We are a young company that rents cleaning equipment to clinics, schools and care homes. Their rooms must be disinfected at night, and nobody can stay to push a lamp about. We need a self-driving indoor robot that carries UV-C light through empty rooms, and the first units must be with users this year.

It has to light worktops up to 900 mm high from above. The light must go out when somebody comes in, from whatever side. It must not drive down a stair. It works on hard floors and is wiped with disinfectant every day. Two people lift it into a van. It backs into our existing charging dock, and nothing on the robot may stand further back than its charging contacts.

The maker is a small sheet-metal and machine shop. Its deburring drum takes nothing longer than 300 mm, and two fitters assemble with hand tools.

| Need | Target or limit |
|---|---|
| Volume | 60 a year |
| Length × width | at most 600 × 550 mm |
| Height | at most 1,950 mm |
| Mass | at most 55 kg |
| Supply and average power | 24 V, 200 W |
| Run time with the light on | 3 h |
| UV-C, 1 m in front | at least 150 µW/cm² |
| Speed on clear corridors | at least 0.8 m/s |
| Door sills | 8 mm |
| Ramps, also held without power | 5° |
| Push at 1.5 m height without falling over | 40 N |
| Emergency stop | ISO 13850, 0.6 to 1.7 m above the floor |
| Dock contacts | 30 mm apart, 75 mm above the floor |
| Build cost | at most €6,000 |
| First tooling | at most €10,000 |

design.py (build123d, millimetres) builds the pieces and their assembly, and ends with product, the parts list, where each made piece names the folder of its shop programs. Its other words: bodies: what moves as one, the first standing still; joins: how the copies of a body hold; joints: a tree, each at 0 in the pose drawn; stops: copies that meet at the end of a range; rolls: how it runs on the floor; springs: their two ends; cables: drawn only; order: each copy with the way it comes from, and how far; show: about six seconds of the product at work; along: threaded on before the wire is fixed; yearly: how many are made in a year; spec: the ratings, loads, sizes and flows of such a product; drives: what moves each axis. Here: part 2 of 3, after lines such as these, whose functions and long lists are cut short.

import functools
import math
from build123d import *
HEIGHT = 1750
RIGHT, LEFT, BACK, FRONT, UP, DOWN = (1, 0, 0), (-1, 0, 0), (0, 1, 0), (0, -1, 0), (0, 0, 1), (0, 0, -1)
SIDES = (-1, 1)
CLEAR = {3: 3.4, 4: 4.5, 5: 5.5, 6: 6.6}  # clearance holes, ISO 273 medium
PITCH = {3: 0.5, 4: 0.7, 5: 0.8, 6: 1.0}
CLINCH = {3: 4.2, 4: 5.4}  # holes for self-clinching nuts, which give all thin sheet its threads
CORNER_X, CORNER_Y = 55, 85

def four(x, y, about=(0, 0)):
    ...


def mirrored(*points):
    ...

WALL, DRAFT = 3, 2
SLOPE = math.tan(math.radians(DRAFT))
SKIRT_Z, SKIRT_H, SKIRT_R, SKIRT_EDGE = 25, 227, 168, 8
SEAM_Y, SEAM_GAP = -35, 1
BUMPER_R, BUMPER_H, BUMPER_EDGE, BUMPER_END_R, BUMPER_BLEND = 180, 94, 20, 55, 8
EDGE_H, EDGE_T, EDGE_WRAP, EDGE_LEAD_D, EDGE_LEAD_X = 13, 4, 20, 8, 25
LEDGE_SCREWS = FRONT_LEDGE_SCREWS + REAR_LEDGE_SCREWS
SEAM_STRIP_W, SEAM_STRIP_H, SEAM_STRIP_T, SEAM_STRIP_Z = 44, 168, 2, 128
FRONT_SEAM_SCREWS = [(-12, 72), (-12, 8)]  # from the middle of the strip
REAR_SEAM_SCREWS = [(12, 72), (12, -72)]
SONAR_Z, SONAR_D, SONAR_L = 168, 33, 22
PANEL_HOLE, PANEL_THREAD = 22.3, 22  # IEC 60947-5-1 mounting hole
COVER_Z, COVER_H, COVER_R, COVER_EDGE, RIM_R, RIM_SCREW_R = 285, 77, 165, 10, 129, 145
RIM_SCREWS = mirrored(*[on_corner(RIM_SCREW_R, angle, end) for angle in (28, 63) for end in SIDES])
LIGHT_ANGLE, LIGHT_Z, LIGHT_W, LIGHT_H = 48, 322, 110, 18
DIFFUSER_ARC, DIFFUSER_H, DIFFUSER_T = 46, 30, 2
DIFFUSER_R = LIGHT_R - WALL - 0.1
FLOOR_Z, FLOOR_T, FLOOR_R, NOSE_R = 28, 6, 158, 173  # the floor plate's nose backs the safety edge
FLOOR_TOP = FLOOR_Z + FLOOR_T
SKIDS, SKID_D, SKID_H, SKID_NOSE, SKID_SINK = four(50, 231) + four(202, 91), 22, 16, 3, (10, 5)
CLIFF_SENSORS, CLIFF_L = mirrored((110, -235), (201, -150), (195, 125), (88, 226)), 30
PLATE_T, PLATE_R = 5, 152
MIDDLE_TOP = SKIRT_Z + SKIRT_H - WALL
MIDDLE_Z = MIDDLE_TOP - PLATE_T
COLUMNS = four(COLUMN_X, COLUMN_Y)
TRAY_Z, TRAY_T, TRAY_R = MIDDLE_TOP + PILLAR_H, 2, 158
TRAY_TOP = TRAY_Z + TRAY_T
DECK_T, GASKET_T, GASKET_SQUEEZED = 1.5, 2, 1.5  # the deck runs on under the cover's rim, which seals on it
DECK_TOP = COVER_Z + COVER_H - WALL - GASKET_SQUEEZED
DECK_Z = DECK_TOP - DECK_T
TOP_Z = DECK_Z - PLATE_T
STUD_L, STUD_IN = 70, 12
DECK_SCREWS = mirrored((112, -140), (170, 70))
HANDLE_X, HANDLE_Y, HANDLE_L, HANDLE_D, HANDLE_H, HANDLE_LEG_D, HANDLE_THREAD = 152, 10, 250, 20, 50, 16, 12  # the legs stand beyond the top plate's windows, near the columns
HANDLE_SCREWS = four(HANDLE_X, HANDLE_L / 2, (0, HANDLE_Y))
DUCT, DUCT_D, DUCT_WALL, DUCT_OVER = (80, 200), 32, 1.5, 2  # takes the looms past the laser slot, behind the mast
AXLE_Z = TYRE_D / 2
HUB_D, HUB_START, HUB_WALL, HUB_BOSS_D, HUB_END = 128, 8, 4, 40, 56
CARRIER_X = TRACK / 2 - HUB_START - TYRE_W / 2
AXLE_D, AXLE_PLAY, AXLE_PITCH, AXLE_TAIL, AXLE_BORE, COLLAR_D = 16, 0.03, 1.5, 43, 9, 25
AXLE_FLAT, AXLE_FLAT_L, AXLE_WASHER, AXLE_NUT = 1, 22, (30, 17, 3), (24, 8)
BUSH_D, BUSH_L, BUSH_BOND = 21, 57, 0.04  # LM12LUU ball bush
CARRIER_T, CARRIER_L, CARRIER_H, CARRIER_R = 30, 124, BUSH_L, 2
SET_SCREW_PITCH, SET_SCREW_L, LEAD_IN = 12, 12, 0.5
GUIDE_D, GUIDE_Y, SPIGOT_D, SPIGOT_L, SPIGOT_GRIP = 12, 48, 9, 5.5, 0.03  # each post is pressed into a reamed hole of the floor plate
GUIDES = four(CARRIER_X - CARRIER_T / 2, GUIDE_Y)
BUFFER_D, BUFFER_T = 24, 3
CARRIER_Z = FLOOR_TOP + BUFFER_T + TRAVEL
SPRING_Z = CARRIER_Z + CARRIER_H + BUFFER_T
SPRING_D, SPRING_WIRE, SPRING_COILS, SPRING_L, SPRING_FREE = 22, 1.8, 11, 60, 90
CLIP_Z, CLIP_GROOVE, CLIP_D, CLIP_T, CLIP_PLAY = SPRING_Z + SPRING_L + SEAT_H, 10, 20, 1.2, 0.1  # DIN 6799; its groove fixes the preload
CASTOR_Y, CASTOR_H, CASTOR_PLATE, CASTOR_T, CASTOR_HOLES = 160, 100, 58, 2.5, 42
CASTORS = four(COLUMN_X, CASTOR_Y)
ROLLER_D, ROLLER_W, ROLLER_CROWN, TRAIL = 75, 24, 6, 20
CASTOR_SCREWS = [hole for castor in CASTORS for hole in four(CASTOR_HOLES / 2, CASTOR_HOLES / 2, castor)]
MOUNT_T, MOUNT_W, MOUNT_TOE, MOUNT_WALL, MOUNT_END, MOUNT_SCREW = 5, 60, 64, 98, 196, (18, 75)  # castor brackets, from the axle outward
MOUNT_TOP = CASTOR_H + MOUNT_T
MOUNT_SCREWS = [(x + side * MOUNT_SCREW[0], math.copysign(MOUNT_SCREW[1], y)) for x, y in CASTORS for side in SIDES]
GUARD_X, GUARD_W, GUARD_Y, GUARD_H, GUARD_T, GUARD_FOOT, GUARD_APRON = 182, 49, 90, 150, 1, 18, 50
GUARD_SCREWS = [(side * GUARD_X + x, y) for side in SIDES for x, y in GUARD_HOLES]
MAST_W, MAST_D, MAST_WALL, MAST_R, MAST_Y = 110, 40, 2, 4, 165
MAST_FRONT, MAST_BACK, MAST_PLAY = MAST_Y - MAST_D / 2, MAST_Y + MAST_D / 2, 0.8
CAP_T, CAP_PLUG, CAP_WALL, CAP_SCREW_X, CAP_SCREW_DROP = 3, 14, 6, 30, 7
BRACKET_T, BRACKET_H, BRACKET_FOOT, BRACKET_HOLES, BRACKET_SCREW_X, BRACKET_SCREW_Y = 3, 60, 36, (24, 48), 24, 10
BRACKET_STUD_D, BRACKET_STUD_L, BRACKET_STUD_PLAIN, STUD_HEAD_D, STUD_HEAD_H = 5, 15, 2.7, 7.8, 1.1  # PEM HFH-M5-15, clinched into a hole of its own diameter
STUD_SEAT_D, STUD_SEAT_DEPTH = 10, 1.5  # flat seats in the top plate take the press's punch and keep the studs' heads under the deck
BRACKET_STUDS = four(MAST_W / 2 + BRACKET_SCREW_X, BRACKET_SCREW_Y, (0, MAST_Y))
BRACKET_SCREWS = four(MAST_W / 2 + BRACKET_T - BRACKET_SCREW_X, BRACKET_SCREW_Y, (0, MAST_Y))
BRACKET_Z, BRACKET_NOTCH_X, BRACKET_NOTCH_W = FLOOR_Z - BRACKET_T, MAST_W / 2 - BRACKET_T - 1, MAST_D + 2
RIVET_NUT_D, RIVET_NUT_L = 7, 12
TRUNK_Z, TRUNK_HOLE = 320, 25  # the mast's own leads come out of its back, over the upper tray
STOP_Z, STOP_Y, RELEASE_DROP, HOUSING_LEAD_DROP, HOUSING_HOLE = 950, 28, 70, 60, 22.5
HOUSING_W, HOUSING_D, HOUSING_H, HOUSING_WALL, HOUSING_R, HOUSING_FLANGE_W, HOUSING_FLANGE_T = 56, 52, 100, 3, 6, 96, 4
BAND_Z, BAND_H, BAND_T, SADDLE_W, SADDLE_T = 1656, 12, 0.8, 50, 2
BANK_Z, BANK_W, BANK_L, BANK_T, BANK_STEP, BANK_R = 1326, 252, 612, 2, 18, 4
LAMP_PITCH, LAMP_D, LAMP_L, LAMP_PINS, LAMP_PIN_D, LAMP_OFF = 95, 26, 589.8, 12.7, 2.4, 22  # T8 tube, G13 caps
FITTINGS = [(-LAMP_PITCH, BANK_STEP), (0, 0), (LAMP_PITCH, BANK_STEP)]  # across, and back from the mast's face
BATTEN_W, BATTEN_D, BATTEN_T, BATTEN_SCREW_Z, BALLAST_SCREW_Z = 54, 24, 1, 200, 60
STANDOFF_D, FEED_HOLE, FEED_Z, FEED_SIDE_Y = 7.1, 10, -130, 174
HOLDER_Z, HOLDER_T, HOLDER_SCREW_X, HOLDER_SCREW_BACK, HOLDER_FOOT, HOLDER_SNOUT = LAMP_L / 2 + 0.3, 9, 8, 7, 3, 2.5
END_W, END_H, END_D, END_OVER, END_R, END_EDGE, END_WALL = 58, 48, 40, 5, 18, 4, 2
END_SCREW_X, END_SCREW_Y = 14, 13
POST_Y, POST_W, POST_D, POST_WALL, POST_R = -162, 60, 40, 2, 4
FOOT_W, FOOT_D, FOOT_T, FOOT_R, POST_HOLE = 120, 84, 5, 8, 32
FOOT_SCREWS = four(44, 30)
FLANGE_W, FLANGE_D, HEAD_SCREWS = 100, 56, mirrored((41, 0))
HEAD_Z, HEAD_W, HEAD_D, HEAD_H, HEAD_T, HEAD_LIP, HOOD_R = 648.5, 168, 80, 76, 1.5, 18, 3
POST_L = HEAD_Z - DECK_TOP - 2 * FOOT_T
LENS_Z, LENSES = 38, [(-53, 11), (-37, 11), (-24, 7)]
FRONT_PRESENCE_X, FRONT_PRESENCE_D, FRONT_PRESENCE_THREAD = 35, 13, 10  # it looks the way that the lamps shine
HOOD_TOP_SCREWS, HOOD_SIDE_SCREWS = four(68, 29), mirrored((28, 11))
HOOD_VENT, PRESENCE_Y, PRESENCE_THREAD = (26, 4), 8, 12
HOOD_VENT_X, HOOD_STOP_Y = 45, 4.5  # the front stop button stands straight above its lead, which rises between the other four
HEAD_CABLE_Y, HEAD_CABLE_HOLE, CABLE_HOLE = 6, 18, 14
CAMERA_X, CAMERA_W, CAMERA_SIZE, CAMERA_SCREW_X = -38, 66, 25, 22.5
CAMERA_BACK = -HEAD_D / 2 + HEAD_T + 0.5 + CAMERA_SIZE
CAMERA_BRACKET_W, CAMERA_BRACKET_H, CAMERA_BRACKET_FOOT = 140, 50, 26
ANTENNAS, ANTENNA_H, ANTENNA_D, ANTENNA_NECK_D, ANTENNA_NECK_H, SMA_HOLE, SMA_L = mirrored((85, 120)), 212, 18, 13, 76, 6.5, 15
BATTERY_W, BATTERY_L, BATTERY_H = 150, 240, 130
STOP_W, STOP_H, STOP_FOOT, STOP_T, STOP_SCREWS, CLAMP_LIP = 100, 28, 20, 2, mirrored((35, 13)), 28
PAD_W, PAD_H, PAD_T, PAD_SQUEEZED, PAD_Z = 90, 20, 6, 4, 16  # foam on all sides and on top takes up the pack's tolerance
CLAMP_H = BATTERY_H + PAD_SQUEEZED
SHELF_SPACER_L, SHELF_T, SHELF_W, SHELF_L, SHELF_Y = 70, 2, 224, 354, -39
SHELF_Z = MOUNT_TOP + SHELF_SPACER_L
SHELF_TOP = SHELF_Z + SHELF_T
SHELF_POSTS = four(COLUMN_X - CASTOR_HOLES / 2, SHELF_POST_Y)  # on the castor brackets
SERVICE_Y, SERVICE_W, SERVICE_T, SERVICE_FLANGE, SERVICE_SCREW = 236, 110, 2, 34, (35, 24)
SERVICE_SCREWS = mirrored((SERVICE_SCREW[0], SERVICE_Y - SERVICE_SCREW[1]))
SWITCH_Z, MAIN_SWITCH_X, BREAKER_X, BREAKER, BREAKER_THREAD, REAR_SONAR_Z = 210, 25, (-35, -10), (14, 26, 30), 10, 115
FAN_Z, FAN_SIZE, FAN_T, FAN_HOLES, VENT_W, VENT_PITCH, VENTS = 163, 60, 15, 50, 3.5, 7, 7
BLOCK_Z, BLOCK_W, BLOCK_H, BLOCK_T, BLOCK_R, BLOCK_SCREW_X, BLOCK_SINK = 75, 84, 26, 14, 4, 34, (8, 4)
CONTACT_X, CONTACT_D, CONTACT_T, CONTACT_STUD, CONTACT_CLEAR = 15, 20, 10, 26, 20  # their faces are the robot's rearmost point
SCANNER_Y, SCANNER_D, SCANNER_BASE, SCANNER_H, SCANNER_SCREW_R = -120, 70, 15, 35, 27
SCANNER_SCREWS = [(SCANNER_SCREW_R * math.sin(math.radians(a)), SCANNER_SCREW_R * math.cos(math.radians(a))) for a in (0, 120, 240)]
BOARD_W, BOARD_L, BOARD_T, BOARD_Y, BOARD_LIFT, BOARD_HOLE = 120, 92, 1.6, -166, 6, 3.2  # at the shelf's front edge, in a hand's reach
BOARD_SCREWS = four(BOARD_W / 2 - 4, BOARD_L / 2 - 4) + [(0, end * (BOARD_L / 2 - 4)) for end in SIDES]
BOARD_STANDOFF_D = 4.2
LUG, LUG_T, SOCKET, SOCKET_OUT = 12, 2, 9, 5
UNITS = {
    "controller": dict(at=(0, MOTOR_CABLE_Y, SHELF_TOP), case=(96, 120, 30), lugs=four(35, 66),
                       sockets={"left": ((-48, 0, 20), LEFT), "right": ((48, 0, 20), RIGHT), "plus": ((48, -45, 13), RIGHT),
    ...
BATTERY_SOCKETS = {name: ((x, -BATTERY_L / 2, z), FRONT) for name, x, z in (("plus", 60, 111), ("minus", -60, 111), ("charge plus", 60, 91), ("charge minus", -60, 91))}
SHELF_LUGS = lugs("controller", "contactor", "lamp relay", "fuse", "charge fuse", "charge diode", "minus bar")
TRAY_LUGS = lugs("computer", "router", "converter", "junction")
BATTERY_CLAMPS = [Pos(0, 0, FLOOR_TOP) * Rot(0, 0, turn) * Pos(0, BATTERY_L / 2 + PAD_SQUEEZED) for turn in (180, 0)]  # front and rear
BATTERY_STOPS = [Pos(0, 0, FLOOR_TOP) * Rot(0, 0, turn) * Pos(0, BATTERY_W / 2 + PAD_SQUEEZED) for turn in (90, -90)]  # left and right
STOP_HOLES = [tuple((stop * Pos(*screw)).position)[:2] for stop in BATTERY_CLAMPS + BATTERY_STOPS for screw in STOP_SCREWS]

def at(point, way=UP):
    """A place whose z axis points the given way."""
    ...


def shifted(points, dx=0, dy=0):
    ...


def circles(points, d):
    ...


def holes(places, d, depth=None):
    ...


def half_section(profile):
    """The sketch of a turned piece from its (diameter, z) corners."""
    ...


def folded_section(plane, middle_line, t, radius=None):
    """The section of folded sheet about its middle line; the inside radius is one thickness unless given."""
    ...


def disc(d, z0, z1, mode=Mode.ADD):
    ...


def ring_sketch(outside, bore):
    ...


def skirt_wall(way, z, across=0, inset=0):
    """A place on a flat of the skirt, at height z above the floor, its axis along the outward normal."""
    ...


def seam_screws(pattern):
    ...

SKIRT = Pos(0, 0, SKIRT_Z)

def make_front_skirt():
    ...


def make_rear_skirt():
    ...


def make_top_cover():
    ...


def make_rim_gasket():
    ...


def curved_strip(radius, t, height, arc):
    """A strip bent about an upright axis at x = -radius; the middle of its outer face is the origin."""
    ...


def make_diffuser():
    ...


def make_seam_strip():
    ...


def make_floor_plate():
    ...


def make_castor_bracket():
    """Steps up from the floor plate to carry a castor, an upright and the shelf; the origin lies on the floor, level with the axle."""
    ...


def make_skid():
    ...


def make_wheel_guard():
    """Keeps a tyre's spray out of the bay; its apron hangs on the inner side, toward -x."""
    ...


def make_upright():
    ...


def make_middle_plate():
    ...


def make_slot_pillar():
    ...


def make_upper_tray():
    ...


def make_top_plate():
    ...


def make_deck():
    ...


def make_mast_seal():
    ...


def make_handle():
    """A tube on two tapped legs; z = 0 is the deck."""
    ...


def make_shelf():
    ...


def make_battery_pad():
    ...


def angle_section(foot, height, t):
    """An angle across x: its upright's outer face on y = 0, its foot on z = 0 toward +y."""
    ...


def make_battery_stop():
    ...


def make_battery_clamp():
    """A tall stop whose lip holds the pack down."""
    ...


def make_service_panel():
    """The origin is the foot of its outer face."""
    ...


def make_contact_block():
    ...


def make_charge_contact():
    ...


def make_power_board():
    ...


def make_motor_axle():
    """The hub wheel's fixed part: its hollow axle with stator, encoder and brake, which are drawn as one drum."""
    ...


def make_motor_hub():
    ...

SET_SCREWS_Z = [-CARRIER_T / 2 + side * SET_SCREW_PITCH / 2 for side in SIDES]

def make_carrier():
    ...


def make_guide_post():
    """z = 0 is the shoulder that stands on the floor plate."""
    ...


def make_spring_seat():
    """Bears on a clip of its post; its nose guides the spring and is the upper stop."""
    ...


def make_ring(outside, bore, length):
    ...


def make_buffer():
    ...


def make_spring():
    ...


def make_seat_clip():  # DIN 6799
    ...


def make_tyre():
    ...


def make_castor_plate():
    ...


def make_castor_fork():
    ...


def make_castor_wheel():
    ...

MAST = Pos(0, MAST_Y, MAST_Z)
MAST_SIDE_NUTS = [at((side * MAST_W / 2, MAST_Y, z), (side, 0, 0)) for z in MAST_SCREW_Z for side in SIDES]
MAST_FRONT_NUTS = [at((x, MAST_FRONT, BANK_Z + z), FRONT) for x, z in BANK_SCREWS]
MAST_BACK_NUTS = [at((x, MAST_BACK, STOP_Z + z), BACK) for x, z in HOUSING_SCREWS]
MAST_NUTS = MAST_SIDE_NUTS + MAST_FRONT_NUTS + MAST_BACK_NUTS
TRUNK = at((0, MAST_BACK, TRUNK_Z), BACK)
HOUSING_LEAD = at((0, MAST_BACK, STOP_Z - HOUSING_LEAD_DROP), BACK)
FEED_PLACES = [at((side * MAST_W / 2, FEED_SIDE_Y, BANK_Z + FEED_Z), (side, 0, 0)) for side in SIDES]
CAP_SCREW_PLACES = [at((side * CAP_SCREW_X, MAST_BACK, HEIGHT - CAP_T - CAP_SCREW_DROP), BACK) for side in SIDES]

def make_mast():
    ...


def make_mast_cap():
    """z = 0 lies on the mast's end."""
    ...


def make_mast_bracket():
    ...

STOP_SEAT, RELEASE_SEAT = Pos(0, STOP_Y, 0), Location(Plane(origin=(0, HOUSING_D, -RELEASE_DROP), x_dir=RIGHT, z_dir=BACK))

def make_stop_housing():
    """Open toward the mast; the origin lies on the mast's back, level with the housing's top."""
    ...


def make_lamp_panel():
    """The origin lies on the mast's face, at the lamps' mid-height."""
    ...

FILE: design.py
def make_batten():
    """A shallow tray, open to the back; the origin is the middle of its face."""
    mid, relief = BATTEN_T / 2, 3 * BATTEN_T
    tray = lambda half: [(-half + mid, BATTEN_D), (-half + mid, mid), (half - mid, mid), (half - mid, BATTEN_D)]
    face = lambda x, z: at((x, 0, z), FRONT)
    with BuildPart() as batten:
        extrude(folded_section(Plane.XY, tray(BATTEN_W / 2), BATTEN_T), amount=BANK_L / 2 - relief, both=True)
        extrude(folded_section(Plane.ZY, tray(BANK_L / 2), BATTEN_T), amount=BATTEN_W / 2 - relief, both=True)
        holes([face(0, end * BATTEN_SCREW_Z) for end in SIDES], CLEAR[4])
        holes([face(0, end * BALLAST_SCREW_Z) for end in SIDES], CLEAR[3])
        holes([face(x, z) for x, z in four(HOLDER_SCREW_X, HOLDER_Z - HOLDER_SCREW_BACK)], CLINCH[3])
        holes([face(0, end * (HOLDER_Z + 1)) for end in SIDES], 8)
        holes([(side * END_SCREW_X, END_SCREW_Y) for side in SIDES], CLINCH[3])
    return batten.part


def make_end_cover():
    """Hides a lamp holder; the origin is the end of the batten's face, and z points away from the lamp."""
    inner_end = END_OVER - END_H
    with BuildPart() as cover:
        with BuildSketch(Plane.XY.offset(inner_end)) as outline:
            with Locations((0, -END_D)):
                Rectangle(END_W, END_D + BATTEN_D, align=(Align.CENTER, Align.MIN))
            fillet(outline.vertices().group_by(Axis.Y)[0], END_R)
        extrude(amount=END_H)
        fillet(cover.edges().group_by(Axis.Z)[-1].filter_by(lambda edge: edge.center().Y < BATTEN_D - 1), END_EDGE)
        fillet(cover.edges().group_by(Axis.Z)[0].filter_by(lambda edge: edge.center().Y < BATTEN_D - 1), END_WALL)
        with Locations((0, -0.2, 0)):  # room for the batten
            Box(2 * END_W, END_D, END_H, align=(Align.CENTER, Align.MIN, Align.MAX), mode=Mode.SUBTRACT)
        with BuildSketch() as room:
            Rectangle(END_W - 2 * END_WALL, END_D - END_WALL, align=(Align.CENTER, Align.MAX))
            fillet(room.vertices().group_by(Axis.Y)[0], END_R - END_WALL)
        extrude(amount=inner_end + END_WALL, mode=Mode.SUBTRACT)
        with BuildSketch():  # the tube's way in
            SlotCenterToCenter(2 * LAMP_OFF, LAMP_D + 2, rotation=90)
        extrude(amount=inner_end, mode=Mode.SUBTRACT)
        with Locations(*[(side * END_SCREW_X, END_SCREW_Y, END_OVER) for side in SIDES]):
            CounterBoreHole(CLEAR[3] / 2, 3.2, END_OVER - 3)
    return cover.part


def make_lamp():
    with BuildPart() as lamp:
        Cylinder(LAMP_D / 2, LAMP_L)
        chamfer(lamp.edges().filter_by(GeomType.CIRCLE), 1)
        with Locations(*mirrored((LAMP_PINS / 2, 0))):
            Cylinder(LAMP_PIN_D / 2, LAMP_L + 14)
    return lamp.part


def make_lamp_holder():
    """G13 push-in holder: each pin snaps through a sprung slot into its contact."""
    with BuildPart() as holder:
        with BuildSketch():
            Rectangle(LAMP_D, LAMP_OFF, align=(Align.CENTER, Align.MAX))
            with Locations((0, -LAMP_OFF)):
                Circle(LAMP_D / 2)
        extrude(amount=HOLDER_T)
        with BuildSketch():
            with Locations(*mirrored((LAMP_PINS / 2, -LAMP_OFF))):
                Circle(LAMP_PIN_D / 2 + 0.02)
                Rectangle(LAMP_PIN_D - 0.6, LAMP_D, align=(Align.CENTER, Align.MAX))
                with Locations((0, -LAMP_PIN_D)):
                    Rectangle(LAMP_PIN_D + 0.6, LAMP_D, align=(Align.CENTER, Align.MAX))
        extrude(amount=HOLDER_T - 1.5, mode=Mode.SUBTRACT)
        Box(LAMP_D, HOLDER_FOOT, HOLDER_SCREW_BACK + 5, align=(Align.CENTER, Align.MAX, Align.MAX))
        with Locations(at((0, 0, 1), BACK)):  # snout that lines the leads' hole
            disc(7.5, 0, HOLDER_SNOUT)
        holes([at((side * HOLDER_SCREW_X, 0, -HOLDER_SCREW_BACK), FRONT) for side in SIDES], CLEAR[3])
    return holder.part


BALLAST = (30, 21, 150)


def make_ballast():
    with BuildPart() as ballast:
        Box(*BALLAST, align=(Align.CENTER, Align.MIN, Align.CENTER))
        fillet(ballast.edges().filter_by(Axis.Z), 2)
        holes([at((0, 0, end * BALLAST_SCREW_Z), FRONT) for end in SIDES], 3, 8)
    return ballast.part


def make_mast_band():
    with BuildPart() as band:
        with BuildSketch():
            with Locations((0, SADDLE_T / 2)):
                RectangleRounded(MAST_W + 2 * BAND_T, MAST_D + SADDLE_T + 2 * BAND_T, MAST_R + BAND_T)
                RectangleRounded(MAST_W, MAST_D + SADDLE_T, MAST_R, mode=Mode.SUBTRACT)
        extrude(amount=BAND_H / 2, both=True)
    return band.part


def make_rear_presence_sensor():
    """Its saddle lies on the mast's back under the band."""
    with BuildPart() as sensor:
        Box(SADDLE_W, SADDLE_T, BAND_H + 4, align=(Align.CENTER, Align.MIN, Align.CENTER))
        with Locations((0, 0, -BAND_H / 2 - 1)):
            Box(SADDLE_W, 14, 34, align=(Align.CENTER, Align.MIN, Align.MAX))
        with Locations(at((0, 14, -2 * BAND_H), BACK)):
            Cone(11, 7, 6, align=(Align.CENTER, Align.CENTER, Align.MIN))
    return sensor.part


# Camera post and head. The head's box and hood have their origin in the middle of its underside.

def make_post_foot():
    with BuildPart() as foot:
        with BuildSketch():
            RectangleRounded(FOOT_W, FOOT_D, FOOT_R)
            circles(FOOT_SCREWS, CLEAR[5])
            circles([(0, 0)], POST_HOLE)
        extrude(amount=FOOT_T)
    return foot.part


def make_camera_post():
    with BuildPart() as post:
        with BuildSketch():
            RectangleRounded(POST_W, POST_D, POST_R)
            RectangleRounded(POST_W - 2 * POST_WALL, POST_D - 2 * POST_WALL, POST_R - POST_WALL, mode=Mode.SUBTRACT)
        extrude(amount=POST_L)
    return post.part


def make_post_flange():
    with BuildPart() as flange:
        with BuildSketch():
            RectangleRounded(FLANGE_W, FLANGE_D, FOOT_R)
            circles(HEAD_SCREWS, 5)
            circles([(0, 0)], POST_HOLE + 2)
        extrude(amount=FOOT_T)
    return flange.part


def make_head_box():
    mid, inner_w, top = HEAD_T / 2, HEAD_W - 2 * HEAD_T, HEAD_H - HEAD_T
    wall = [(HEAD_D / 2 - mid, mid), (HEAD_D / 2 - mid, top - mid), (HEAD_D / 2 - HEAD_LIP, top - mid)]
    lip = [(inner_w / 2 - mid, mid), (inner_w / 2 - mid, HEAD_LIP)]
    both_ways = lambda points: [(-u, v) for u, v in reversed(points)] + points
    relief = 2 * HEAD_T + 1
    with BuildPart() as box:
        extrude(folded_section(Plane.YZ, both_ways(wall), HEAD_T), amount=inner_w / 2 - relief, both=True)
        extrude(folded_section(Plane.XZ, both_ways(lip), HEAD_T), amount=HEAD_D / 2 - relief, both=True)
        with Locations(*[(0, end * (HEAD_D / 2 - mid), top / 2) for end in SIDES]):  # front and back reach out to the hood
            Box(inner_w - 0.6, HEAD_T, top - 2 * relief)
        for x, d in [*LENSES, (FRONT_PRESENCE_X, FRONT_PRESENCE_THREAD + 0.3)]:
            holes([at((x, -HEAD_D / 2, LENS_Z), FRONT)], d, 2 * HEAD_T)
        holes([(x, y, 0) for x, y in HEAD_SCREWS], CLEAR[5], 2 * HEAD_T)
        holes([(0, HEAD_CABLE_Y, 0)], HEAD_CABLE_HOLE, 2 * HEAD_T)
        holes([(x, y, top) for x, y in HOOD_TOP_SCREWS], CLINCH[3], 2 * HEAD_T)
        holes([at((0, y, z), RIGHT) for y, z in HOOD_SIDE_SCREWS], CLINCH[3])
    return box.part


def make_head_hood():
    x, z = (HEAD_W - HEAD_T) / 2, HEAD_H - HEAD_T / 2
    with BuildPart() as hood:
        extrude(folded_section(Plane.XZ, [(-x, 0), (-x, z), (x, z), (x, 0)], HEAD_T, HOOD_R), amount=HEAD_D / 2, both=True)
        holes(HOOD_TOP_SCREWS, CLEAR[3])
        holes([(0, HOOD_STOP_Y)], PANEL_HOLE)
        holes([at((0, y, z), RIGHT) for y, z in HOOD_SIDE_SCREWS], CLEAR[3])
        holes([at((0, PRESENCE_Y, LENS_Z), RIGHT)], PRESENCE_THREAD + 0.5)
        with BuildSketch(Plane.XY.offset(HEAD_H)):
            with Locations((HOOD_VENT_X, 0)):
                SlotOverall(*HOOD_VENT)
        extrude(amount=-HEAD_T, mode=Mode.SUBTRACT)
    return hood.part


def make_vent_membrane():
    with BuildPart() as membrane:
        with BuildSketch():
            SlotOverall(*[size + 10 for size in HOOD_VENT])
        extrude(amount=-0.3)
    return membrane.part


def make_camera_bracket():
    with BuildPart() as bracket:
        extrude(angle_section(CAMERA_BRACKET_FOOT, CAMERA_BRACKET_H, HEAD_T), amount=CAMERA_BRACKET_W / 2, both=True)
        holes(shifted(HEAD_SCREWS, dy=-CAMERA_BACK), CLEAR[5])
        holes([at((CAMERA_X + side * CAMERA_SCREW_X, 0, LENS_Z - HEAD_T), FRONT) for side in SIDES], CLEAR[3])
        holes([at((x, 0, LENS_Z - HEAD_T), FRONT) for x in (CAMERA_X, FRONT_PRESENCE_X)], CABLE_HOLE)
        with BuildSketch():
            with Locations((0, HEAD_CABLE_Y - CAMERA_BACK + HEAD_CABLE_HOLE / 2)):
                SlotCenterToCenter(HEAD_CABLE_HOLE, HEAD_CABLE_HOLE + 3, rotation=90)
        extrude(amount=HEAD_T, mode=Mode.SUBTRACT)
    return bracket.part


def make_depth_camera():
    """The origin is the middle of its back."""
    with BuildPart() as camera:
        with BuildSketch(Plane.XZ):
            RectangleRounded(CAMERA_W, CAMERA_SIZE, 8)
        extrude(amount=CAMERA_SIZE)
        for x, d in LENSES:
            holes([at((x - CAMERA_X, -CAMERA_SIZE, 0), FRONT)], d - 3, 1)
        holes([at((side * CAMERA_SCREW_X, 0, 0), BACK) for side in SIDES], 3, 6)
        Box(SOCKET, 2 * SOCKET_OUT, 6)  # USB socket
    return camera.part


def make_antenna():
    """Whip on an SMA bulkhead; z = 0 is the deck."""
    with BuildPart() as antenna:
        revolve(half_section([(0, -SMA_L), (6, -SMA_L), (6, 0), (ANTENNA_D - 2, 0), (ANTENNA_D - 2, 22), (ANTENNA_NECK_D, 25), (ANTENNA_NECK_D, ANTENNA_NECK_H - 3),
                              (ANTENNA_D, ANTENNA_NECK_H), (ANTENNA_D, ANTENNA_H), (0, ANTENNA_H)]), Axis.Z)
        fillet(antenna.edges().filter_by(GeomType.CIRCLE).sort_by(Axis.Z)[-1], ANTENNA_D / 2 - 2)
    return antenna.part


# Other bought units

def sockets(places):
    with Locations(*[at(point, way) for point, way in places]):
        Box(SOCKET, SOCKET, 2 * SOCKET_OUT)


def make_unit(name, fins=0):
    """A cased unit on screw lugs, with its keyed sockets."""
    unit = UNITS[name]
    width, length, height = unit["case"]
    with BuildPart() as case:
        with BuildSketch():
            RectangleRounded(width, length, 3)
        extrude(amount=height)
        with BuildSketch():
            with Locations(*unit["lugs"]):
                RectangleRounded(LUG + 2, LUG + 2, 1)
            circles(unit["lugs"], CLEAR[4])
        extrude(amount=LUG_T)
        if fins:
            with Locations((0, 0, height)):
                with GridLocations((width - 12) / fins, 0, fins, 1):
                    Box(4, length, 10, mode=Mode.SUBTRACT)
        sockets(unit["sockets"].values())
    return case.part


def make_battery():
    with BuildPart() as battery:
        with BuildSketch():
            RectangleRounded(BATTERY_W, BATTERY_L, 6)
        extrude(amount=BATTERY_H)
        sockets(BATTERY_SOCKETS.values())
    return battery.part


def make_scanner_base():
    with BuildPart() as base:
        disc(SCANNER_D, 0, SCANNER_BASE)
        disc(12, SCANNER_BASE, SCANNER_BASE + 8)  # spindle
        holes(SCANNER_SCREWS, 3, 7)
        sockets([((0, 0, 0), DOWN)])
    return base.part


def make_scanner_head():
    with BuildPart() as head:
        disc(SCANNER_D - 4, SCANNER_BASE + 0.5, SCANNER_H)
        fillet(head.edges().sort_by(Axis.Z)[-1], 4)
        disc(12.1, SCANNER_BASE, SCANNER_BASE + 8.1, Mode.SUBTRACT)
        holes([at((side * 10, -SCANNER_D / 2, SCANNER_BASE + 9), FRONT) for side in SIDES], 9, 8)
    return head.part


def make_panel_device(face_d, face_h, thread, length, stem=0):
    """A sensor or button in a panel hole: z = 0 bears on the panel, the threaded body lies behind it."""
    with BuildPart() as device:
        disc(face_d, stem, stem + face_h)
        fillet(device.edges().sort_by(Axis.Z)[-1], face_h * 0.6)
        if stem:
            disc(thread + 7, 0, stem)
        disc(thread, -length, 0)
    return device.part


def make_sonar():
    with BuildPart() as sonar:
        add(make_panel_device(SONAR_D, 3, PANEL_THREAD, SONAR_L))
        disc(16, 2, 3, Mode.SUBTRACT)  # the transducer's face
    return sonar.part


def make_breaker():
    """z = 0 bears on the panel's inner face; its neck and reset button stand out."""
    with BuildPart() as breaker:
        Box(*BREAKER, align=(Align.CENTER, Align.CENTER, Align.MAX))
        disc(BREAKER_THREAD, 0, 9)
        disc(6, 9, 12)
    return breaker.part


def make_fan():
    with BuildPart() as fan:
        with BuildSketch():
            RectangleRounded(FAN_SIZE, FAN_SIZE, 4)
            Circle(FAN_SIZE / 2 - 1.5, mode=Mode.SUBTRACT)
            circles(four(FAN_HOLES / 2, FAN_HOLES / 2), CLEAR[4])
            Circle(12)
            with PolarLocations(20, 4):
                Rectangle(19, 2.5)
        extrude(amount=FAN_T)
        for d in (33, 41, 49):  # finger guard
            extrude(Pos(0, 0, FAN_T) * ring_sketch(d + 1.5, d - 1.5), amount=-1.5)
    return fan.part


def make_safety_edge():
    """Contact strip round the bumper's foot."""
    end_x = CORNER_X + BUMPER_R - BUMPER_END_R
    with BuildPart() as edge:
        with BuildLine() as path:
            Line((0, -CORNER_Y - BUMPER_R), (CORNER_X, -CORNER_Y - BUMPER_R))
            CenterArc((CORNER_X, -CORNER_Y), BUMPER_R, -90, 90)
            CenterArc((end_x, -CORNER_Y), BUMPER_END_R, 0, EDGE_WRAP)
        with BuildSketch(Plane(origin=(0, -CORNER_Y - BUMPER_R, 0), x_dir=FRONT, z_dir=LEFT)) as section:
            Polygon((0, 0), (EDGE_T, 0), (EDGE_T, EDGE_H), (-EDGE_H * SLOPE, EDGE_H), align=None)
            fillet(section.vertices().group_by(Axis.X)[-1], EDGE_T - 1)
        sweep(path=path.wire())
        mirror(about=Plane.YZ)
    return edge.part


def make_grommet(hole, wall, lip, bore=None):
    bore = bore or hole - 3
    with BuildPart() as grommet:
        revolve(half_section([(bore, 1), (hole + 2 * lip, 1), (hole + 2 * lip, 0), (hole, 0), (hole, -wall), (hole + 2 * lip, -wall), (hole + 2 * lip, -wall - 1), (bore, -wall - 1)]), Axis.Z)
    return grommet.part


# Standard parts

def hex_socket(across, top, depth):
    with Locations((0, 0, top)):
        add(Solid.extrude(Face(Wire.make_polygon([Vector(across / math.sqrt(3), 0).rotate(Axis.Z, 60 * k) for k in range(6)])), (0, 0, -depth)), mode=Mode.SUBTRACT)


KEY_SIZE = {3: 2, 4: 2.5, 5: 3, 6: 4}


@functools.cache
def make_button_screw(d, length):  # ISO 7380
    head, high = {3: 5.7, 4: 7.6, 5: 9.5, 6: 10.5}[d], 0.55 * d
    with BuildPart() as screw:
        with BuildSketch(Plane.XZ):
            with BuildLine():
                Polyline((0.22 * head, high), (0, high), (0, -length), (0.38 * d, -length), (d / 2, 0.12 * d - length), (d / 2, 0), (head / 2, 0), (head / 2, 0.15 * high))
                RadiusArc((head / 2, 0.15 * high), (0.22 * head, high), -0.6 * head)
            make_face()
        revolve(axis=Axis.Z)
        hex_socket(KEY_SIZE[d], high, 0.35 * d)
    return screw.part


@functools.cache
def make_countersunk_screw(d, length):  # ISO 10642
    with BuildPart() as screw:
        revolve(half_section([(0, 0), (2.24 * d, 0), (d, -0.62 * d), (d, 0.1 * d - length), (0.8 * d, -length), (0, -length)]), Axis.Z)
        hex_socket(KEY_SIZE[d], 0, 0.38 * d)
    return screw.part


def make_set_screw(d, length):  # ISO 4026
    with BuildPart() as screw:
        revolve(half_section([(0, 0), (d, 0), (d, 0.1 * d - length), (0.8 * d, -length), (0, -length)]), Axis.Z)
        hex_socket(d / 2, 0, d / 2)
    return screw.part


def make_bracket_stud():
    """z = 0 lies under the head, whose ribs bite into the seat and keep the stud from turning."""
    d, length = BRACKET_STUD_D, BRACKET_STUD_L
    with BuildPart() as stud:
        revolve(half_section([(0, STUD_HEAD_H), (STUD_HEAD_D, STUD_HEAD_H), (STUD_HEAD_D, 0), (d, 0), (d, 0.1 * d - length), (0.8 * d, -length), (0, -length)]), Axis.Z)
    return stud.part


def make_nut(d, across, high):
    with BuildPart() as nut:
        with BuildSketch():
            RegularPolygon(across / 2, 6, major_radius=False)
            Circle(d / 2, mode=Mode.SUBTRACT)
        extrude(amount=high)
    return nut.part


def make_threaded_rod(d, length):
    with BuildPart() as rod:
        disc(d, -length, 0)
    return rod.part


def make_rivet_nut():
    with BuildPart() as nut:
        extrude(ring_sketch(RIVET_NUT_D, 5), amount=-RIVET_NUT_L)
    return nut.part


@functools.cache
def make_clinch_nut(d):
    body, high = {3: (6.3, 1.5), 4: (7.9, 2), 5: (8.7, 2)}[d]
    with BuildPart() as nut:
        revolve(half_section([(d, -0.9), (CLINCH[d], -0.9), (CLINCH[d], 0), (body, 0), (body, high), (d, high)]), Axis.Z)
    return nut.part


# Where the sub-assemblies stand

def level(points, z, way=UP):
    return [at((x, y, z), way) for x, y in points]


DRIVES = [Location(Plane(origin=(side * CARRIER_X, 0, AXLE_Z), x_dir=(0, side, 0), z_dir=(side, 0, 0))) for side in SIDES]
MOUNTS = [Pos(x, 0) * Rot(0, 0, 0 if y > 0 else 180) for x, y in CASTORS]
GUARDS = [Rot(0, 0, turn) * Pos(GUARD_X, 0, FLOOR_TOP) for turn in (180, 0)]
PADS = [stop * Pos(0, 0, PAD_Z) * Rot(90, 0, 0) for stop in BATTERY_CLAMPS + BATTERY_STOPS] + [clamp * Pos(0, -PAD_Z, CLAMP_H - PAD_T) for clamp in BATTERY_CLAMPS]
BRACKETS = [Location(Plane(origin=(side * x, MAST_Y, z), x_dir=(0, side, 0), z_dir=way)) for x, z, way in ((MAST_W / 2 + BRACKET_T, BRACKET_Z, UP), (MAST_W / 2, TOP_Z, DOWN)) for side in SIDES]
BANK = Pos(0, MAST_FRONT, BANK_Z)
BATTENS = [BANK * Pos(x, y - BANK_T - BATTEN_D) for x, y in FITTINGS]
BATTEN_ENDS = [batten * Rot(0, turn, 0) for batten in BATTENS for turn in (0, 180)]
HEAD = Pos(0, POST_Y, HEAD_Z)
LIGHTS = [Pos(side * CORNER_X, -CORNER_Y, LIGHT_Z) * Rot(0, 0, side * LIGHT_ANGLE - 90) * Pos(DIFFUSER_R, 0) * Rot(0, -DRAFT, 0) for side in SIDES]
SONARS = [skirt_wall(FRONT, SONAR_Z), at((0, SERVICE_Y, REAR_SONAR_Z), BACK)]
HOUSING = Pos(0, MAST_BACK, STOP_Z)
BUTTONS = [HOUSING * STOP_SEAT, at((MAIN_SWITCH_X, SERVICE_Y, SWITCH_Z), BACK), HOUSING * RELEASE_SEAT, HEAD * Pos(0, HOOD_STOP_Y, HEAD_H)]
BREAKERS = [Location(Plane(origin=(x, SERVICE_Y - SERVICE_T, SWITCH_Z), x_dir=RIGHT, z_dir=BACK)) for x in BREAKER_X]
CLIFFS = level(CLIFF_SENSORS, FLOOR_Z, DOWN)
FRONT_PRESENCE = HEAD * at((FRONT_PRESENCE_X, -HEAD_D / 2, LENS_Z), FRONT)
PRESENCE = [HEAD * at((side * HEAD_W / 2, PRESENCE_Y, LENS_Z), (side, 0, 0)) for side in SIDES]
BLOCK = Location(Plane(origin=(0, SERVICE_Y, BLOCK_Z), x_dir=RIGHT, z_dir=BACK))
FAN = Location(Plane(origin=(0, SERVICE_Y - SERVICE_T, FAN_Z), x_dir=RIGHT, z_dir=FRONT))
BOARD = Pos(0, BOARD_Y, SHELF_TOP + BOARD_LIFT)
BATTERY = Pos(0, 0, FLOOR_TOP)
BUTTON_L, PRESENCE_L = 32, 12
SERVICE_NUTS = (level(SERVICE_SCREWS, FLOOR_TOP + SERVICE_T) + level(SERVICE_SCREWS, MIDDLE_Z - SERVICE_T, DOWN)
                + [BLOCK * at((side * BLOCK_SCREW_X, 0, -SERVICE_T), DOWN) for side in SIDES])
SEAM_SCREWS = seam_screws(FRONT_SEAM_SCREWS) + seam_screws(REAR_SEAM_SCREWS)
UPPER_FEET, LOWER_FEET = level(BRACKET_STUDS, TOP_Z - BRACKET_T, DOWN), level(BRACKET_SCREWS, BRACKET_Z, DOWN)
FAN_SCREWS = four(FAN_HOLES / 2, FAN_HOLES / 2)

if __name__ == "__main__":
    upright, pillar, guide, bracket = make_upright(), make_slot_pillar(), make_guide_post(), make_mast_bracket()
    buffer, spring, seat, clip = make_buffer(), make_spring(), make_spring_seat(), make_seat_clip()
    carrier, axle, hub, tyre = make_carrier(), make_motor_axle(), make_motor_hub(), make_tyre()
    mount, guard, skid, pad = make_castor_bracket(), make_wheel_guard(), make_skid(), make_battery_pad()
    castor_plate, castor_fork, castor_wheel = make_castor_plate(), make_castor_fork(), make_castor_wheel()
    batten, end_cover, lamp, holder, ballast = make_batten(), make_end_cover(), make_lamp(), make_lamp_holder(), make_ballast()
    rivet_nut, panel_nut = make_rivet_nut(), make_nut(PANEL_THREAD, 27, 4)
    screw, clinch_nut = make_button_screw, make_clinch_nut

    assembly = Compound(children=[
        Pos(0, 0, FLOOR_Z) * make_floor_plate(),  # Floor plate-1
        *[place * skid for place in level(SKIDS, FLOOR_Z)],  # Skid
        *[place * screw(5, 16) for place in level(SKIDS, FLOOR_Z - SKID_H + SKID_SINK[1], DOWN)],  # Skid screw
        *[place * make_panel_device(16, 3, PRESENCE_THREAD, CLIFF_L) for place in CLIFFS],  # Cliff sensor
        *[place * make_nut(PRESENCE_THREAD, 18, 6) for place in level(CLIFF_SENSORS, FLOOR_TOP)],  # Cliff sensor nut
        *[place * mount for place in MOUNTS],  # Castor bracket

        *[place * screw(6, 10) for place in level(MOUNT_SCREWS, FLOOR_TOP + MOUNT_T)],  # Castor bracket screw
        *[place * upright for place in level(COLUMNS, MOUNT_TOP)],  # Upright
        *[place * make_countersunk_screw(5, 16) for place in level(COLUMNS, CASTOR_H, DOWN)],  # Upright screw
        Pos(0, 0, MIDDLE_Z) * make_middle_plate(),  # Middle plate-1
        *[place * make_threaded_rod(5, STUD_L) for place in level(COLUMNS, MIDDLE_Z - STUD_IN + STUD_L)],  # Column stud
        *[place * pillar for place in level(COLUMNS, MIDDLE_TOP)],  # Slot pillar
        Pos(*DUCT, MIDDLE_Z - DUCT_OVER) * make_ring(DUCT_D, DUCT_D - 2 * DUCT_WALL, TRAY_TOP - MIDDLE_Z + 2 * DUCT_OVER),  # Cable duct-1
        Pos(0, 0, TRAY_Z) * make_upper_tray(),  # Upper tray-1
        *[place * clinch_nut(4) for place in level(TRAY_LUGS, TRAY_Z, DOWN)],  # Tray nut
        *[place * make_nut(5, 10, TOP_Z - TRAY_TOP) for place in level(COLUMNS, TRAY_TOP)],  # Top spacer
        Pos(0, 0, TOP_Z) * make_top_plate(),  # Top plate-1
        *[place * make_countersunk_screw(5, 16) for place in level(COLUMNS, DECK_Z)],  # Top plate screw
        Pos(0, POST_Y, DECK_Z) * make_grommet(TRUNK_HOLE, PLATE_T, 2),  # Post grommet-1
        Pos(0, 0, DECK_Z) * make_deck(),  # Deck-1
        *[place * screw(4, 8) for place in level(DECK_SCREWS, DECK_TOP)],  # Deck screw
        Pos(0, MAST_Y, DECK_TOP) * make_mast_seal(),  # Mast seal-1
        *[Pos(side * HANDLE_X, HANDLE_Y, DECK_TOP) * make_handle() for side in SIDES],  # Handle
        *[place * screw(6, 16) for place in level(HANDLE_SCREWS, TOP_Z, DOWN)],  # Handle screw

        *[Pos(*castor) * castor_plate for castor in CASTORS],  # Castor plate
        *[Pos(*castor) * castor_fork for castor in CASTORS],  # Castor fork
        *[at((x, y + TRAIL, ROLLER_D / 2), RIGHT) * castor_wheel for x, y in CASTORS],  # Castor wheel
        *[place * screw(5, 8) for place in level(CASTOR_SCREWS, CASTOR_H - CASTOR_T, DOWN)],  # Castor screw

        *[place * guide for place in level(GUIDES, FLOOR_TOP)],  # Guide post
        *[place * make_ring(12, 6.4, 1.6) for place in level(GUIDES, FLOOR_Z, DOWN)],  # Guide washer
        *[place * screw(6, 16) for place in level(GUIDES, FLOOR_Z - 1.6, DOWN) + level(GUIDES, MIDDLE_TOP)],  # Guide screw
        *[place * buffer for place in level(GUIDES, FLOOR_TOP) + level(GUIDES, SPRING_Z - BUFFER_T)],  # Buffer
        *[place * spring for place in level(GUIDES, SPRING_Z)],  # Spring
        *[place * seat for place in level(GUIDES, SPRING_Z + SPRING_L)],  # Spring seat
        *[place * clip for place in level(GUIDES, CLIP_Z)],  # Seat clip
        *[drive * carrier for drive in DRIVES],  # Carrier
        *[place * make_ring(BUSH_D - BUSH_BOND, GUIDE_D + 0.04, BUSH_L) for place in level(GUIDES, CARRIER_Z)],  # Guide bush
        *[drive * axle for drive in DRIVES],  # Motor axle
        *[drive * hub for drive in DRIVES],  # Motor hub
        *[drive * Pos(0, 0, HUB_START) * tyre for drive in DRIVES],  # Tyre
        *[drive * at((0, AXLE_D / 2 - AXLE_FLAT + SET_SCREW_L, z), BACK) * make_set_screw(6, SET_SCREW_L) for drive in DRIVES for z in SET_SCREWS_Z],  # Axle screw
        *[drive * at((0, 0, -CARRIER_T), DOWN) * make_ring(*AXLE_WASHER) for drive in DRIVES],  # Axle washer
        *[drive * at((0, 0, -CARRIER_T - AXLE_WASHER[2]), DOWN) * make_nut(AXLE_D, *AXLE_NUT) for drive in DRIVES],  # Axle nut
        *[place * guard for place in GUARDS],  # Wheel guard
        *[place * screw(4, 6) for place in level(GUARD_SCREWS, FLOOR_TOP + GUARD_T)],  # Guard screw

        BATTERY * make_battery(),  # Battery-1
        *[place * make_battery_clamp() for place in BATTERY_CLAMPS],  # Battery clamp
        *[place * make_battery_stop() for place in BATTERY_STOPS],  # Battery stop
        *[place * screw(4, 8) for place in level(STOP_HOLES, FLOOR_TOP + STOP_T)],  # Battery stop screw
        *[place * pad for place in PADS],  # Battery pad
        *[place * Rot(0, 0, 30) * make_nut(5, 8, SHELF_SPACER_L) for place in level(SHELF_POSTS, MOUNT_TOP)],  # Shelf spacer
        Pos(0, 0, SHELF_Z) * make_shelf(),  # Shelf-1
        *[place * clinch_nut(4) for place in level(SHELF_LUGS, SHELF_Z, DOWN)],  # Shelf nut
        *[place * screw(5, 12) for place in level(SHELF_POSTS, CASTOR_H, DOWN) + level(SHELF_POSTS, SHELF_TOP)],  # Shelf screw
        Pos(*UNITS["controller"]["at"]) * make_unit("controller", fins=9),  # Motor controller-1
        Pos(*UNITS["contactor"]["at"]) * make_unit("contactor"),  # Contactor-1
        Pos(*UNITS["lamp relay"]["at"]) * make_unit("lamp relay"),  # Lamp relay-1
        Pos(*UNITS["fuse"]["at"]) * make_unit("fuse"),  # Main fuse-1
        Pos(*UNITS["charge fuse"]["at"]) * make_unit("charge fuse"),  # Charge fuse-1
        Pos(*UNITS["charge diode"]["at"]) * make_unit("charge diode"),  # Charge diode-1
        Pos(*UNITS["minus bar"]["at"]) * make_unit("minus bar"),  # Minus bar-1
        *[place * screw(4, 6) for place in level(SHELF_LUGS, SHELF_TOP + LUG_T)],  # Shelf unit screw
        *[place * make_ring(BOARD_STANDOFF_D, 3, SHELF_T + BOARD_LIFT) for place in level(shifted(BOARD_SCREWS, dy=BOARD_Y), SHELF_Z)],  # Board standoff
        BOARD * make_power_board(),  # Power board-1
        *[BOARD * place * screw(3, 6) for place in level(BOARD_SCREWS, BOARD_T)],  # Board screw
        Pos(0, SCANNER_Y, MIDDLE_TOP) * make_scanner_base(),  # Scanner base-1
        Pos(0, SCANNER_Y, MIDDLE_TOP) * make_scanner_head(),  # Scanner head-1
        *[place * screw(3, 10) for place in level(shifted(SCANNER_SCREWS, dy=SCANNER_Y), MIDDLE_Z, DOWN)],  # Scanner screw
        Pos(*UNITS["computer"]["at"]) * make_unit("computer", fins=14),  # Computer-1
        Pos(*UNITS["router"]["at"]) * make_unit("router"),  # Router-1
        Pos(*UNITS["converter"]["at"]) * make_unit("converter", fins=4),  # Converter-1
        Pos(*UNITS["junction"]["at"]) * make_unit("junction"),  # Junction-1
        *[place * screw(4, 8) for place in level(TRAY_LUGS, TRAY_TOP + LUG_T)],  # Tray unit screw

        Pos(0, SERVICE_Y, FLOOR_TOP) * make_service_panel(),  # Service panel-1
        *[place * clinch_nut(4) for place in SERVICE_NUTS],  # Service panel nut
        *[place * screw(4, 10) for place in level(SERVICE_SCREWS, FLOOR_Z, DOWN) + level(SERVICE_SCREWS, MIDDLE_TOP)],  # Service panel screw
        BUTTONS[0] * make_panel_device(40, 12, PANEL_THREAD, BUTTON_L, stem=16),  # Stop button-1
        BUTTONS[1] * make_panel_device(22, 8, PANEL_THREAD, BUTTON_L, stem=4),  # Main switch-1
        BUTTONS[2] * make_panel_device(22, 3, PANEL_THREAD, BUTTON_L, stem=7),  # Release button-1
        BUTTONS[3] * make_panel_device(40, 12, PANEL_THREAD, BUTTON_L, stem=16),  # Front stop button-1
        *[place * Pos(0, 0, -wall - 4) * panel_nut for place, wall in zip(BUTTONS, (HOUSING_WALL, SERVICE_T, HOUSING_WALL, HEAD_T))],  # Button nut
        *[place * make_breaker() for place in BREAKERS],  # Breaker
        *[place * Pos(0, 0, SERVICE_T) * make_nut(BREAKER_THREAD, 16, 5) for place in BREAKERS],  # Breaker nut
        FAN * make_fan(),  # Fan-1
        *[FAN * place * screw(4, 25) for place in level(FAN_SCREWS, -SERVICE_T, DOWN)],  # Fan screw
        *[FAN * place * make_nut(4, 7, 5) for place in level(FAN_SCREWS, FAN_T)],  # Fan nut
        BLOCK * make_contact_block(),  # Contact block-1
        *[BLOCK * Pos(side * BLOCK_SCREW_X, 0, BLOCK_T - BLOCK_SINK[1]) * screw(4, 16) for side in SIDES],  # Block screw
        *[BLOCK * Pos(side * CONTACT_X, 0, BLOCK_T) * make_charge_contact() for side in SIDES],  # Charge contact
        *[BLOCK * at((side * CONTACT_X, 0, -z), DOWN) * make_nut(6, 10, 5.2) for z in (0, 5.2) for side in SIDES],  # Contact nut

        SKIRT * make_front_skirt(),  # Front skirt-1
        SKIRT * make_rear_skirt(),  # Rear skirt-1
        SKIRT * make_safety_edge(),  # Safety edge-1
        skirt_wall(LEFT, SEAM_STRIP_Z, SEAM_Y) * Pos(0, 0, -WALL) * Rot(0, 180, 0) * make_seam_strip(),  # Seam strip-1
        skirt_wall(RIGHT, SEAM_STRIP_Z, SEAM_Y) * Pos(0, 0, -WALL - SEAM_STRIP_T) * make_seam_strip(),  # Seam strip-2
        *[place * at((0, 0, -WALL - SEAM_STRIP_T), DOWN) * clinch_nut(4) for place in SEAM_SCREWS],  # Seam nut
        *[place * screw(4, 8) for place in SEAM_SCREWS],  # Seam screw
        *[place * screw(4, 8) for place in level(LEDGE_SCREWS, SKIRT_Z + SKIRT_H)],  # Ledge screw
        *[place * make_sonar() for place in SONARS],  # Sonar
        *[place * Pos(0, 0, -wall - 4) * panel_nut for place, wall in zip(SONARS, (WALL, SERVICE_T))],  # Sonar nut
        Pos(0, 0, COVER_Z) * make_top_cover(),  # Top cover-1
        Pos(0, 0, DECK_TOP + GASKET_SQUEEZED - GASKET_T) * make_rim_gasket(),  # Rim gasket-1
        *[place * screw(4, 12) for place in level(RIM_SCREWS, COVER_Z + COVER_H)],  # Rim screw
        *[place * make_diffuser() for place in LIGHTS],  # Diffuser
        *[place * Pos(-DIFFUSER_T, 0) * curved_strip(DIFFUSER_R - DIFFUSER_T, 3, 10, DIFFUSER_ARC - 10) for place in LIGHTS],  # Status light

        MAST * make_mast(),  # Mast-1
        *[place * rivet_nut for place in MAST_NUTS],  # Rivet nut
        *[place * bracket for place in BRACKETS],  # Mast bracket
        *[place * Pos(0, 0, 1) * screw(5, 10) for place in LOWER_FEET],  # Bracket screw
        *[place * make_bracket_stud() for place in level(BRACKET_STUDS, DECK_Z - STUD_SEAT_DEPTH)],  # Bracket stud
        *[place * make_ring(10, 5.3, 1) for place in UPPER_FEET + LOWER_FEET],  # Bracket washer
        *[place * Pos(0, 0, 1) * make_nut(5, 8, 6.2) for place in UPPER_FEET],  # Bracket nut
        *[place * Pos(0, 0, BRACKET_T) * screw(5, 16) for place in MAST_SIDE_NUTS],  # Mast screw
        *[place * make_grommet(TRUNK_HOLE, MAST_WALL, 2) for place in (TRUNK, HOUSING_LEAD)],  # Trunk grommet
        HOUSING * make_stop_housing(),  # Stop housing-1
        *[place * Pos(0, 0, HOUSING_FLANGE_T) * make_ring(10, 5.3, 1) for place in MAST_BACK_NUTS],  # Stop housing washer
        *[place * Pos(0, 0, HOUSING_FLANGE_T + 1) * screw(5, 16) for place in MAST_BACK_NUTS],  # Stop housing screw
        *[place * make_grommet(FEED_HOLE, MAST_WALL, 1, bore=4.2) for place in FEED_PLACES + [BANK * at((x, y - BANK_T, FEED_Z), FRONT) for x, y in FITTINGS]],  # Feed grommet
        Pos(0, MAST_Y, HEIGHT - CAP_T) * make_mast_cap(),  # Mast cap-1
        *[place * screw(3, 8) for place in CAP_SCREW_PLACES],  # Cap screw
        Pos(0, MAST_Y, BAND_Z) * make_mast_band(),  # Mast band-1
        Pos(0, MAST_BACK, BAND_Z) * make_rear_presence_sensor(),  # Rear presence sensor-1

        BANK * make_lamp_panel(),  # Lamp panel-1
        *[place * Pos(0, 0, BANK_T) * screw(5, 16) for place in MAST_FRONT_NUTS],  # Lamp panel screw
        *[end * at((0, BATTEN_D + BANK_T, BATTEN_SCREW_Z), FRONT) * make_ring(STANDOFF_D, 4, BATTEN_D + BANK_T - BATTEN_T) for end in BATTEN_ENDS],  # Batten standoff
        *[place * batten for place in BATTENS],  # Batten
        *[end * at((side * HOLDER_SCREW_X, BATTEN_T, HOLDER_Z - HOLDER_SCREW_BACK), BACK) * clinch_nut(3) for end in BATTEN_ENDS for side in SIDES],  # Holder nut
        *[end * at((side * END_SCREW_X, END_SCREW_Y, BANK_L / 2 - BATTEN_T), DOWN) * clinch_nut(3) for end in BATTEN_ENDS for side in SIDES],  # End cover nut
        *[end * at((0, 0, BATTEN_SCREW_Z), FRONT) * screw(4, 8) for end in BATTEN_ENDS],  # Batten screw
        *[place * Pos(0, BATTEN_T) * ballast for place in BATTENS],  # Ballast
        *[end * at((0, 0, BALLAST_SCREW_Z), FRONT) * screw(3, 6) for end in BATTEN_ENDS],  # Ballast screw
        *[end * Pos(0, 0, HOLDER_Z) * holder for end in BATTEN_ENDS],  # Lamp holder
        *[end * at((side * HOLDER_SCREW_X, -HOLDER_FOOT, HOLDER_Z - HOLDER_SCREW_BACK), FRONT) * screw(3, 6) for end in BATTEN_ENDS for side in SIDES],  # Holder screw
        *[place * Pos(0, -LAMP_OFF) * lamp for place in BATTENS],  # Lamp
        *[end * Pos(0, 0, BANK_L / 2) * end_cover for end in BATTEN_ENDS],  # End cover
        *[end * Pos(side * END_SCREW_X, END_SCREW_Y, BANK_L / 2 + 3) * screw(3, 6) for end in BATTEN_ENDS for side in SIDES],  # End cover screw

        Pos(0, POST_Y, DECK_TOP) * make_post_foot(),  # Post foot-1
        Pos(0, POST_Y, DECK_TOP + FOOT_T) * make_camera_post(),  # Camera post-1
        HEAD * Pos(0, 0, -FOOT_T) * make_post_flange(),  # Post flange-1
        *[place * screw(5, 12) for place in level(shifted(FOOT_SCREWS, dy=POST_Y), DECK_TOP + FOOT_T)],  # Foot screw
        HEAD * make_head_box(),  # Head box-1
        *[HEAD * place * clinch_nut(3) for place in level(HOOD_TOP_SCREWS, HEAD_H - 2 * HEAD_T, DOWN)],  # Hood top nut
        *[HEAD * at((side * (HEAD_W / 2 - 2 * HEAD_T), y, z), (-side, 0, 0)) * clinch_nut(3) for side in SIDES for y, z in HOOD_SIDE_SCREWS],  # Hood side nut
        HEAD * Pos(0, HEAD_CABLE_Y, HEAD_T) * make_grommet(HEAD_CABLE_HOLE, HEAD_T, 1),  # Head grommet-1
        HEAD * Pos(0, CAMERA_BACK, HEAD_T) * make_camera_bracket(),  # Camera bracket-1
        HEAD * at((FRONT_PRESENCE_X, CAMERA_BACK, LENS_Z), FRONT) * make_grommet(CABLE_HOLE, HEAD_T, 1),  # Sensor grommet-1
        HEAD * Pos(CAMERA_X, CAMERA_BACK, LENS_Z) * make_depth_camera(),  # Depth camera-1
        *[HEAD * at((CAMERA_X + side * CAMERA_SCREW_X, CAMERA_BACK + HEAD_T, LENS_Z), BACK) * screw(3, 6) for side in SIDES],  # Camera screw
        *[HEAD * place * screw(5, 8) for place in level(HEAD_SCREWS, 2 * HEAD_T)],  # Head screw
        HEAD * make_head_hood(),  # Head hood-1
        HEAD * Pos(HOOD_VENT_X, 0, HEAD_H - HEAD_T) * make_vent_membrane(),  # Vent membrane-1
        *[HEAD * place * screw(3, 6) for place in level(HOOD_TOP_SCREWS, HEAD_H)],  # Hood top screw
        *[HEAD * at((side * HEAD_W / 2, y, z), (side, 0, 0)) * screw(3, 6) for side in SIDES for y, z in HOOD_SIDE_SCREWS],  # Hood side screw
        *[place * make_panel_device(18, 3, PRESENCE_THREAD, PRESENCE_L) for place in PRESENCE],  # Presence sensor
        *[place * Pos(0, 0, -HEAD_T - 6) * make_nut(PRESENCE_THREAD, 18, 6) for place in PRESENCE],  # Presence sensor nut
        FRONT_PRESENCE * make_panel_device(FRONT_PRESENCE_D, 2, FRONT_PRESENCE_THREAD, PRESENCE_L),  # Front presence sensor-1
        FRONT_PRESENCE * Pos(0, 0, -HEAD_T - 5) * make_nut(FRONT_PRESENCE_THREAD, 16, 5),  # Front presence nut-1
        *[place * make_antenna() for place in level(ANTENNAS, DECK_TOP)],  # Antenna
        *[place * make_nut(6, 10, 3) for place in level(ANTENNAS, TOP_Z, DOWN)],  # Antenna nut
    ])


# The product

def copies(name, *numbers):
    return [f"{name}-{number}" for number in numbers]


def span(name, last, first=1):
    return copies(name, *range(first, last + 1))


def of_side(name, n, each):
    """The copies of the left (n = 1) or right (n = 2) drive unit."""
    return span(name, n * each, (n - 1) * each + 1)


def made(folder, material, finish, **more):
    return {"folder": folder, "material": material, "finish": finish, **more}


def bought(name, finish, material, grams, *threads):
    return {"bought": name, "finish": finish, "material": material, "grams": grams, **({"threads": list(threads)} if threads else {})}


def thread(d, start, end, pitch=None, male=False):
    return {"male": male, "d": d, "pitch": pitch or PITCH[d], "from": list(start), "to": list(end)}


def axial(d, z0, z1, pitch=None, male=False):
    return thread(d, (0, 0, z0), (0, 0, z1), pitch, male)


def put(names, way=None, travel=30, **more):
    return {"put": [names] if isinstance(names, str) else names, **({"from": list(way), "travel": travel} if way else {}), **more}


def group(name, *steps):
    return {"group": name, "steps": list(steps)}


def normal(place):
    return tuple(place.z_axis.direction)


ALU, ALU_SHEET, STEEL, SHEET = "aluminium 6061-T6", "aluminium 5052-H32", "mild steel S235", "steel DC01"
WHITE, BLACK = "#f2f3f4 plastic", "black plastic"
# The brake closes by its spring when the power goes. Its 3 N m hold the robot on an 8 degree slope, and stop it at 1.5 m/s2, which keeps the castors down.
MOTOR = "sealed hub servo wheel 165 x 44 with non-marking tyre, 24 V 150 W, 5 N m, Hall sensors, encoder of 4096 counts, spring-applied brake 3 N m 24 V 7 W"
CASTOR = "swivel plate castor 75 x 24, 100 high, ball race, ball-bearing wheel, polyurethane tread, 60 kg"
SCANNER = "360 degree laser scanner 5 V 2 W, 12 m, with its brushless motor"
PRESENCE_RATING = "110 degrees, 5 V 15 mA, with a relay contact that is closed only while it has power and sees nobody"
BAND_SENSOR = f"infrared presence sensor on a band clamp 12 x 0.8, {PRESENCE_RATING}"
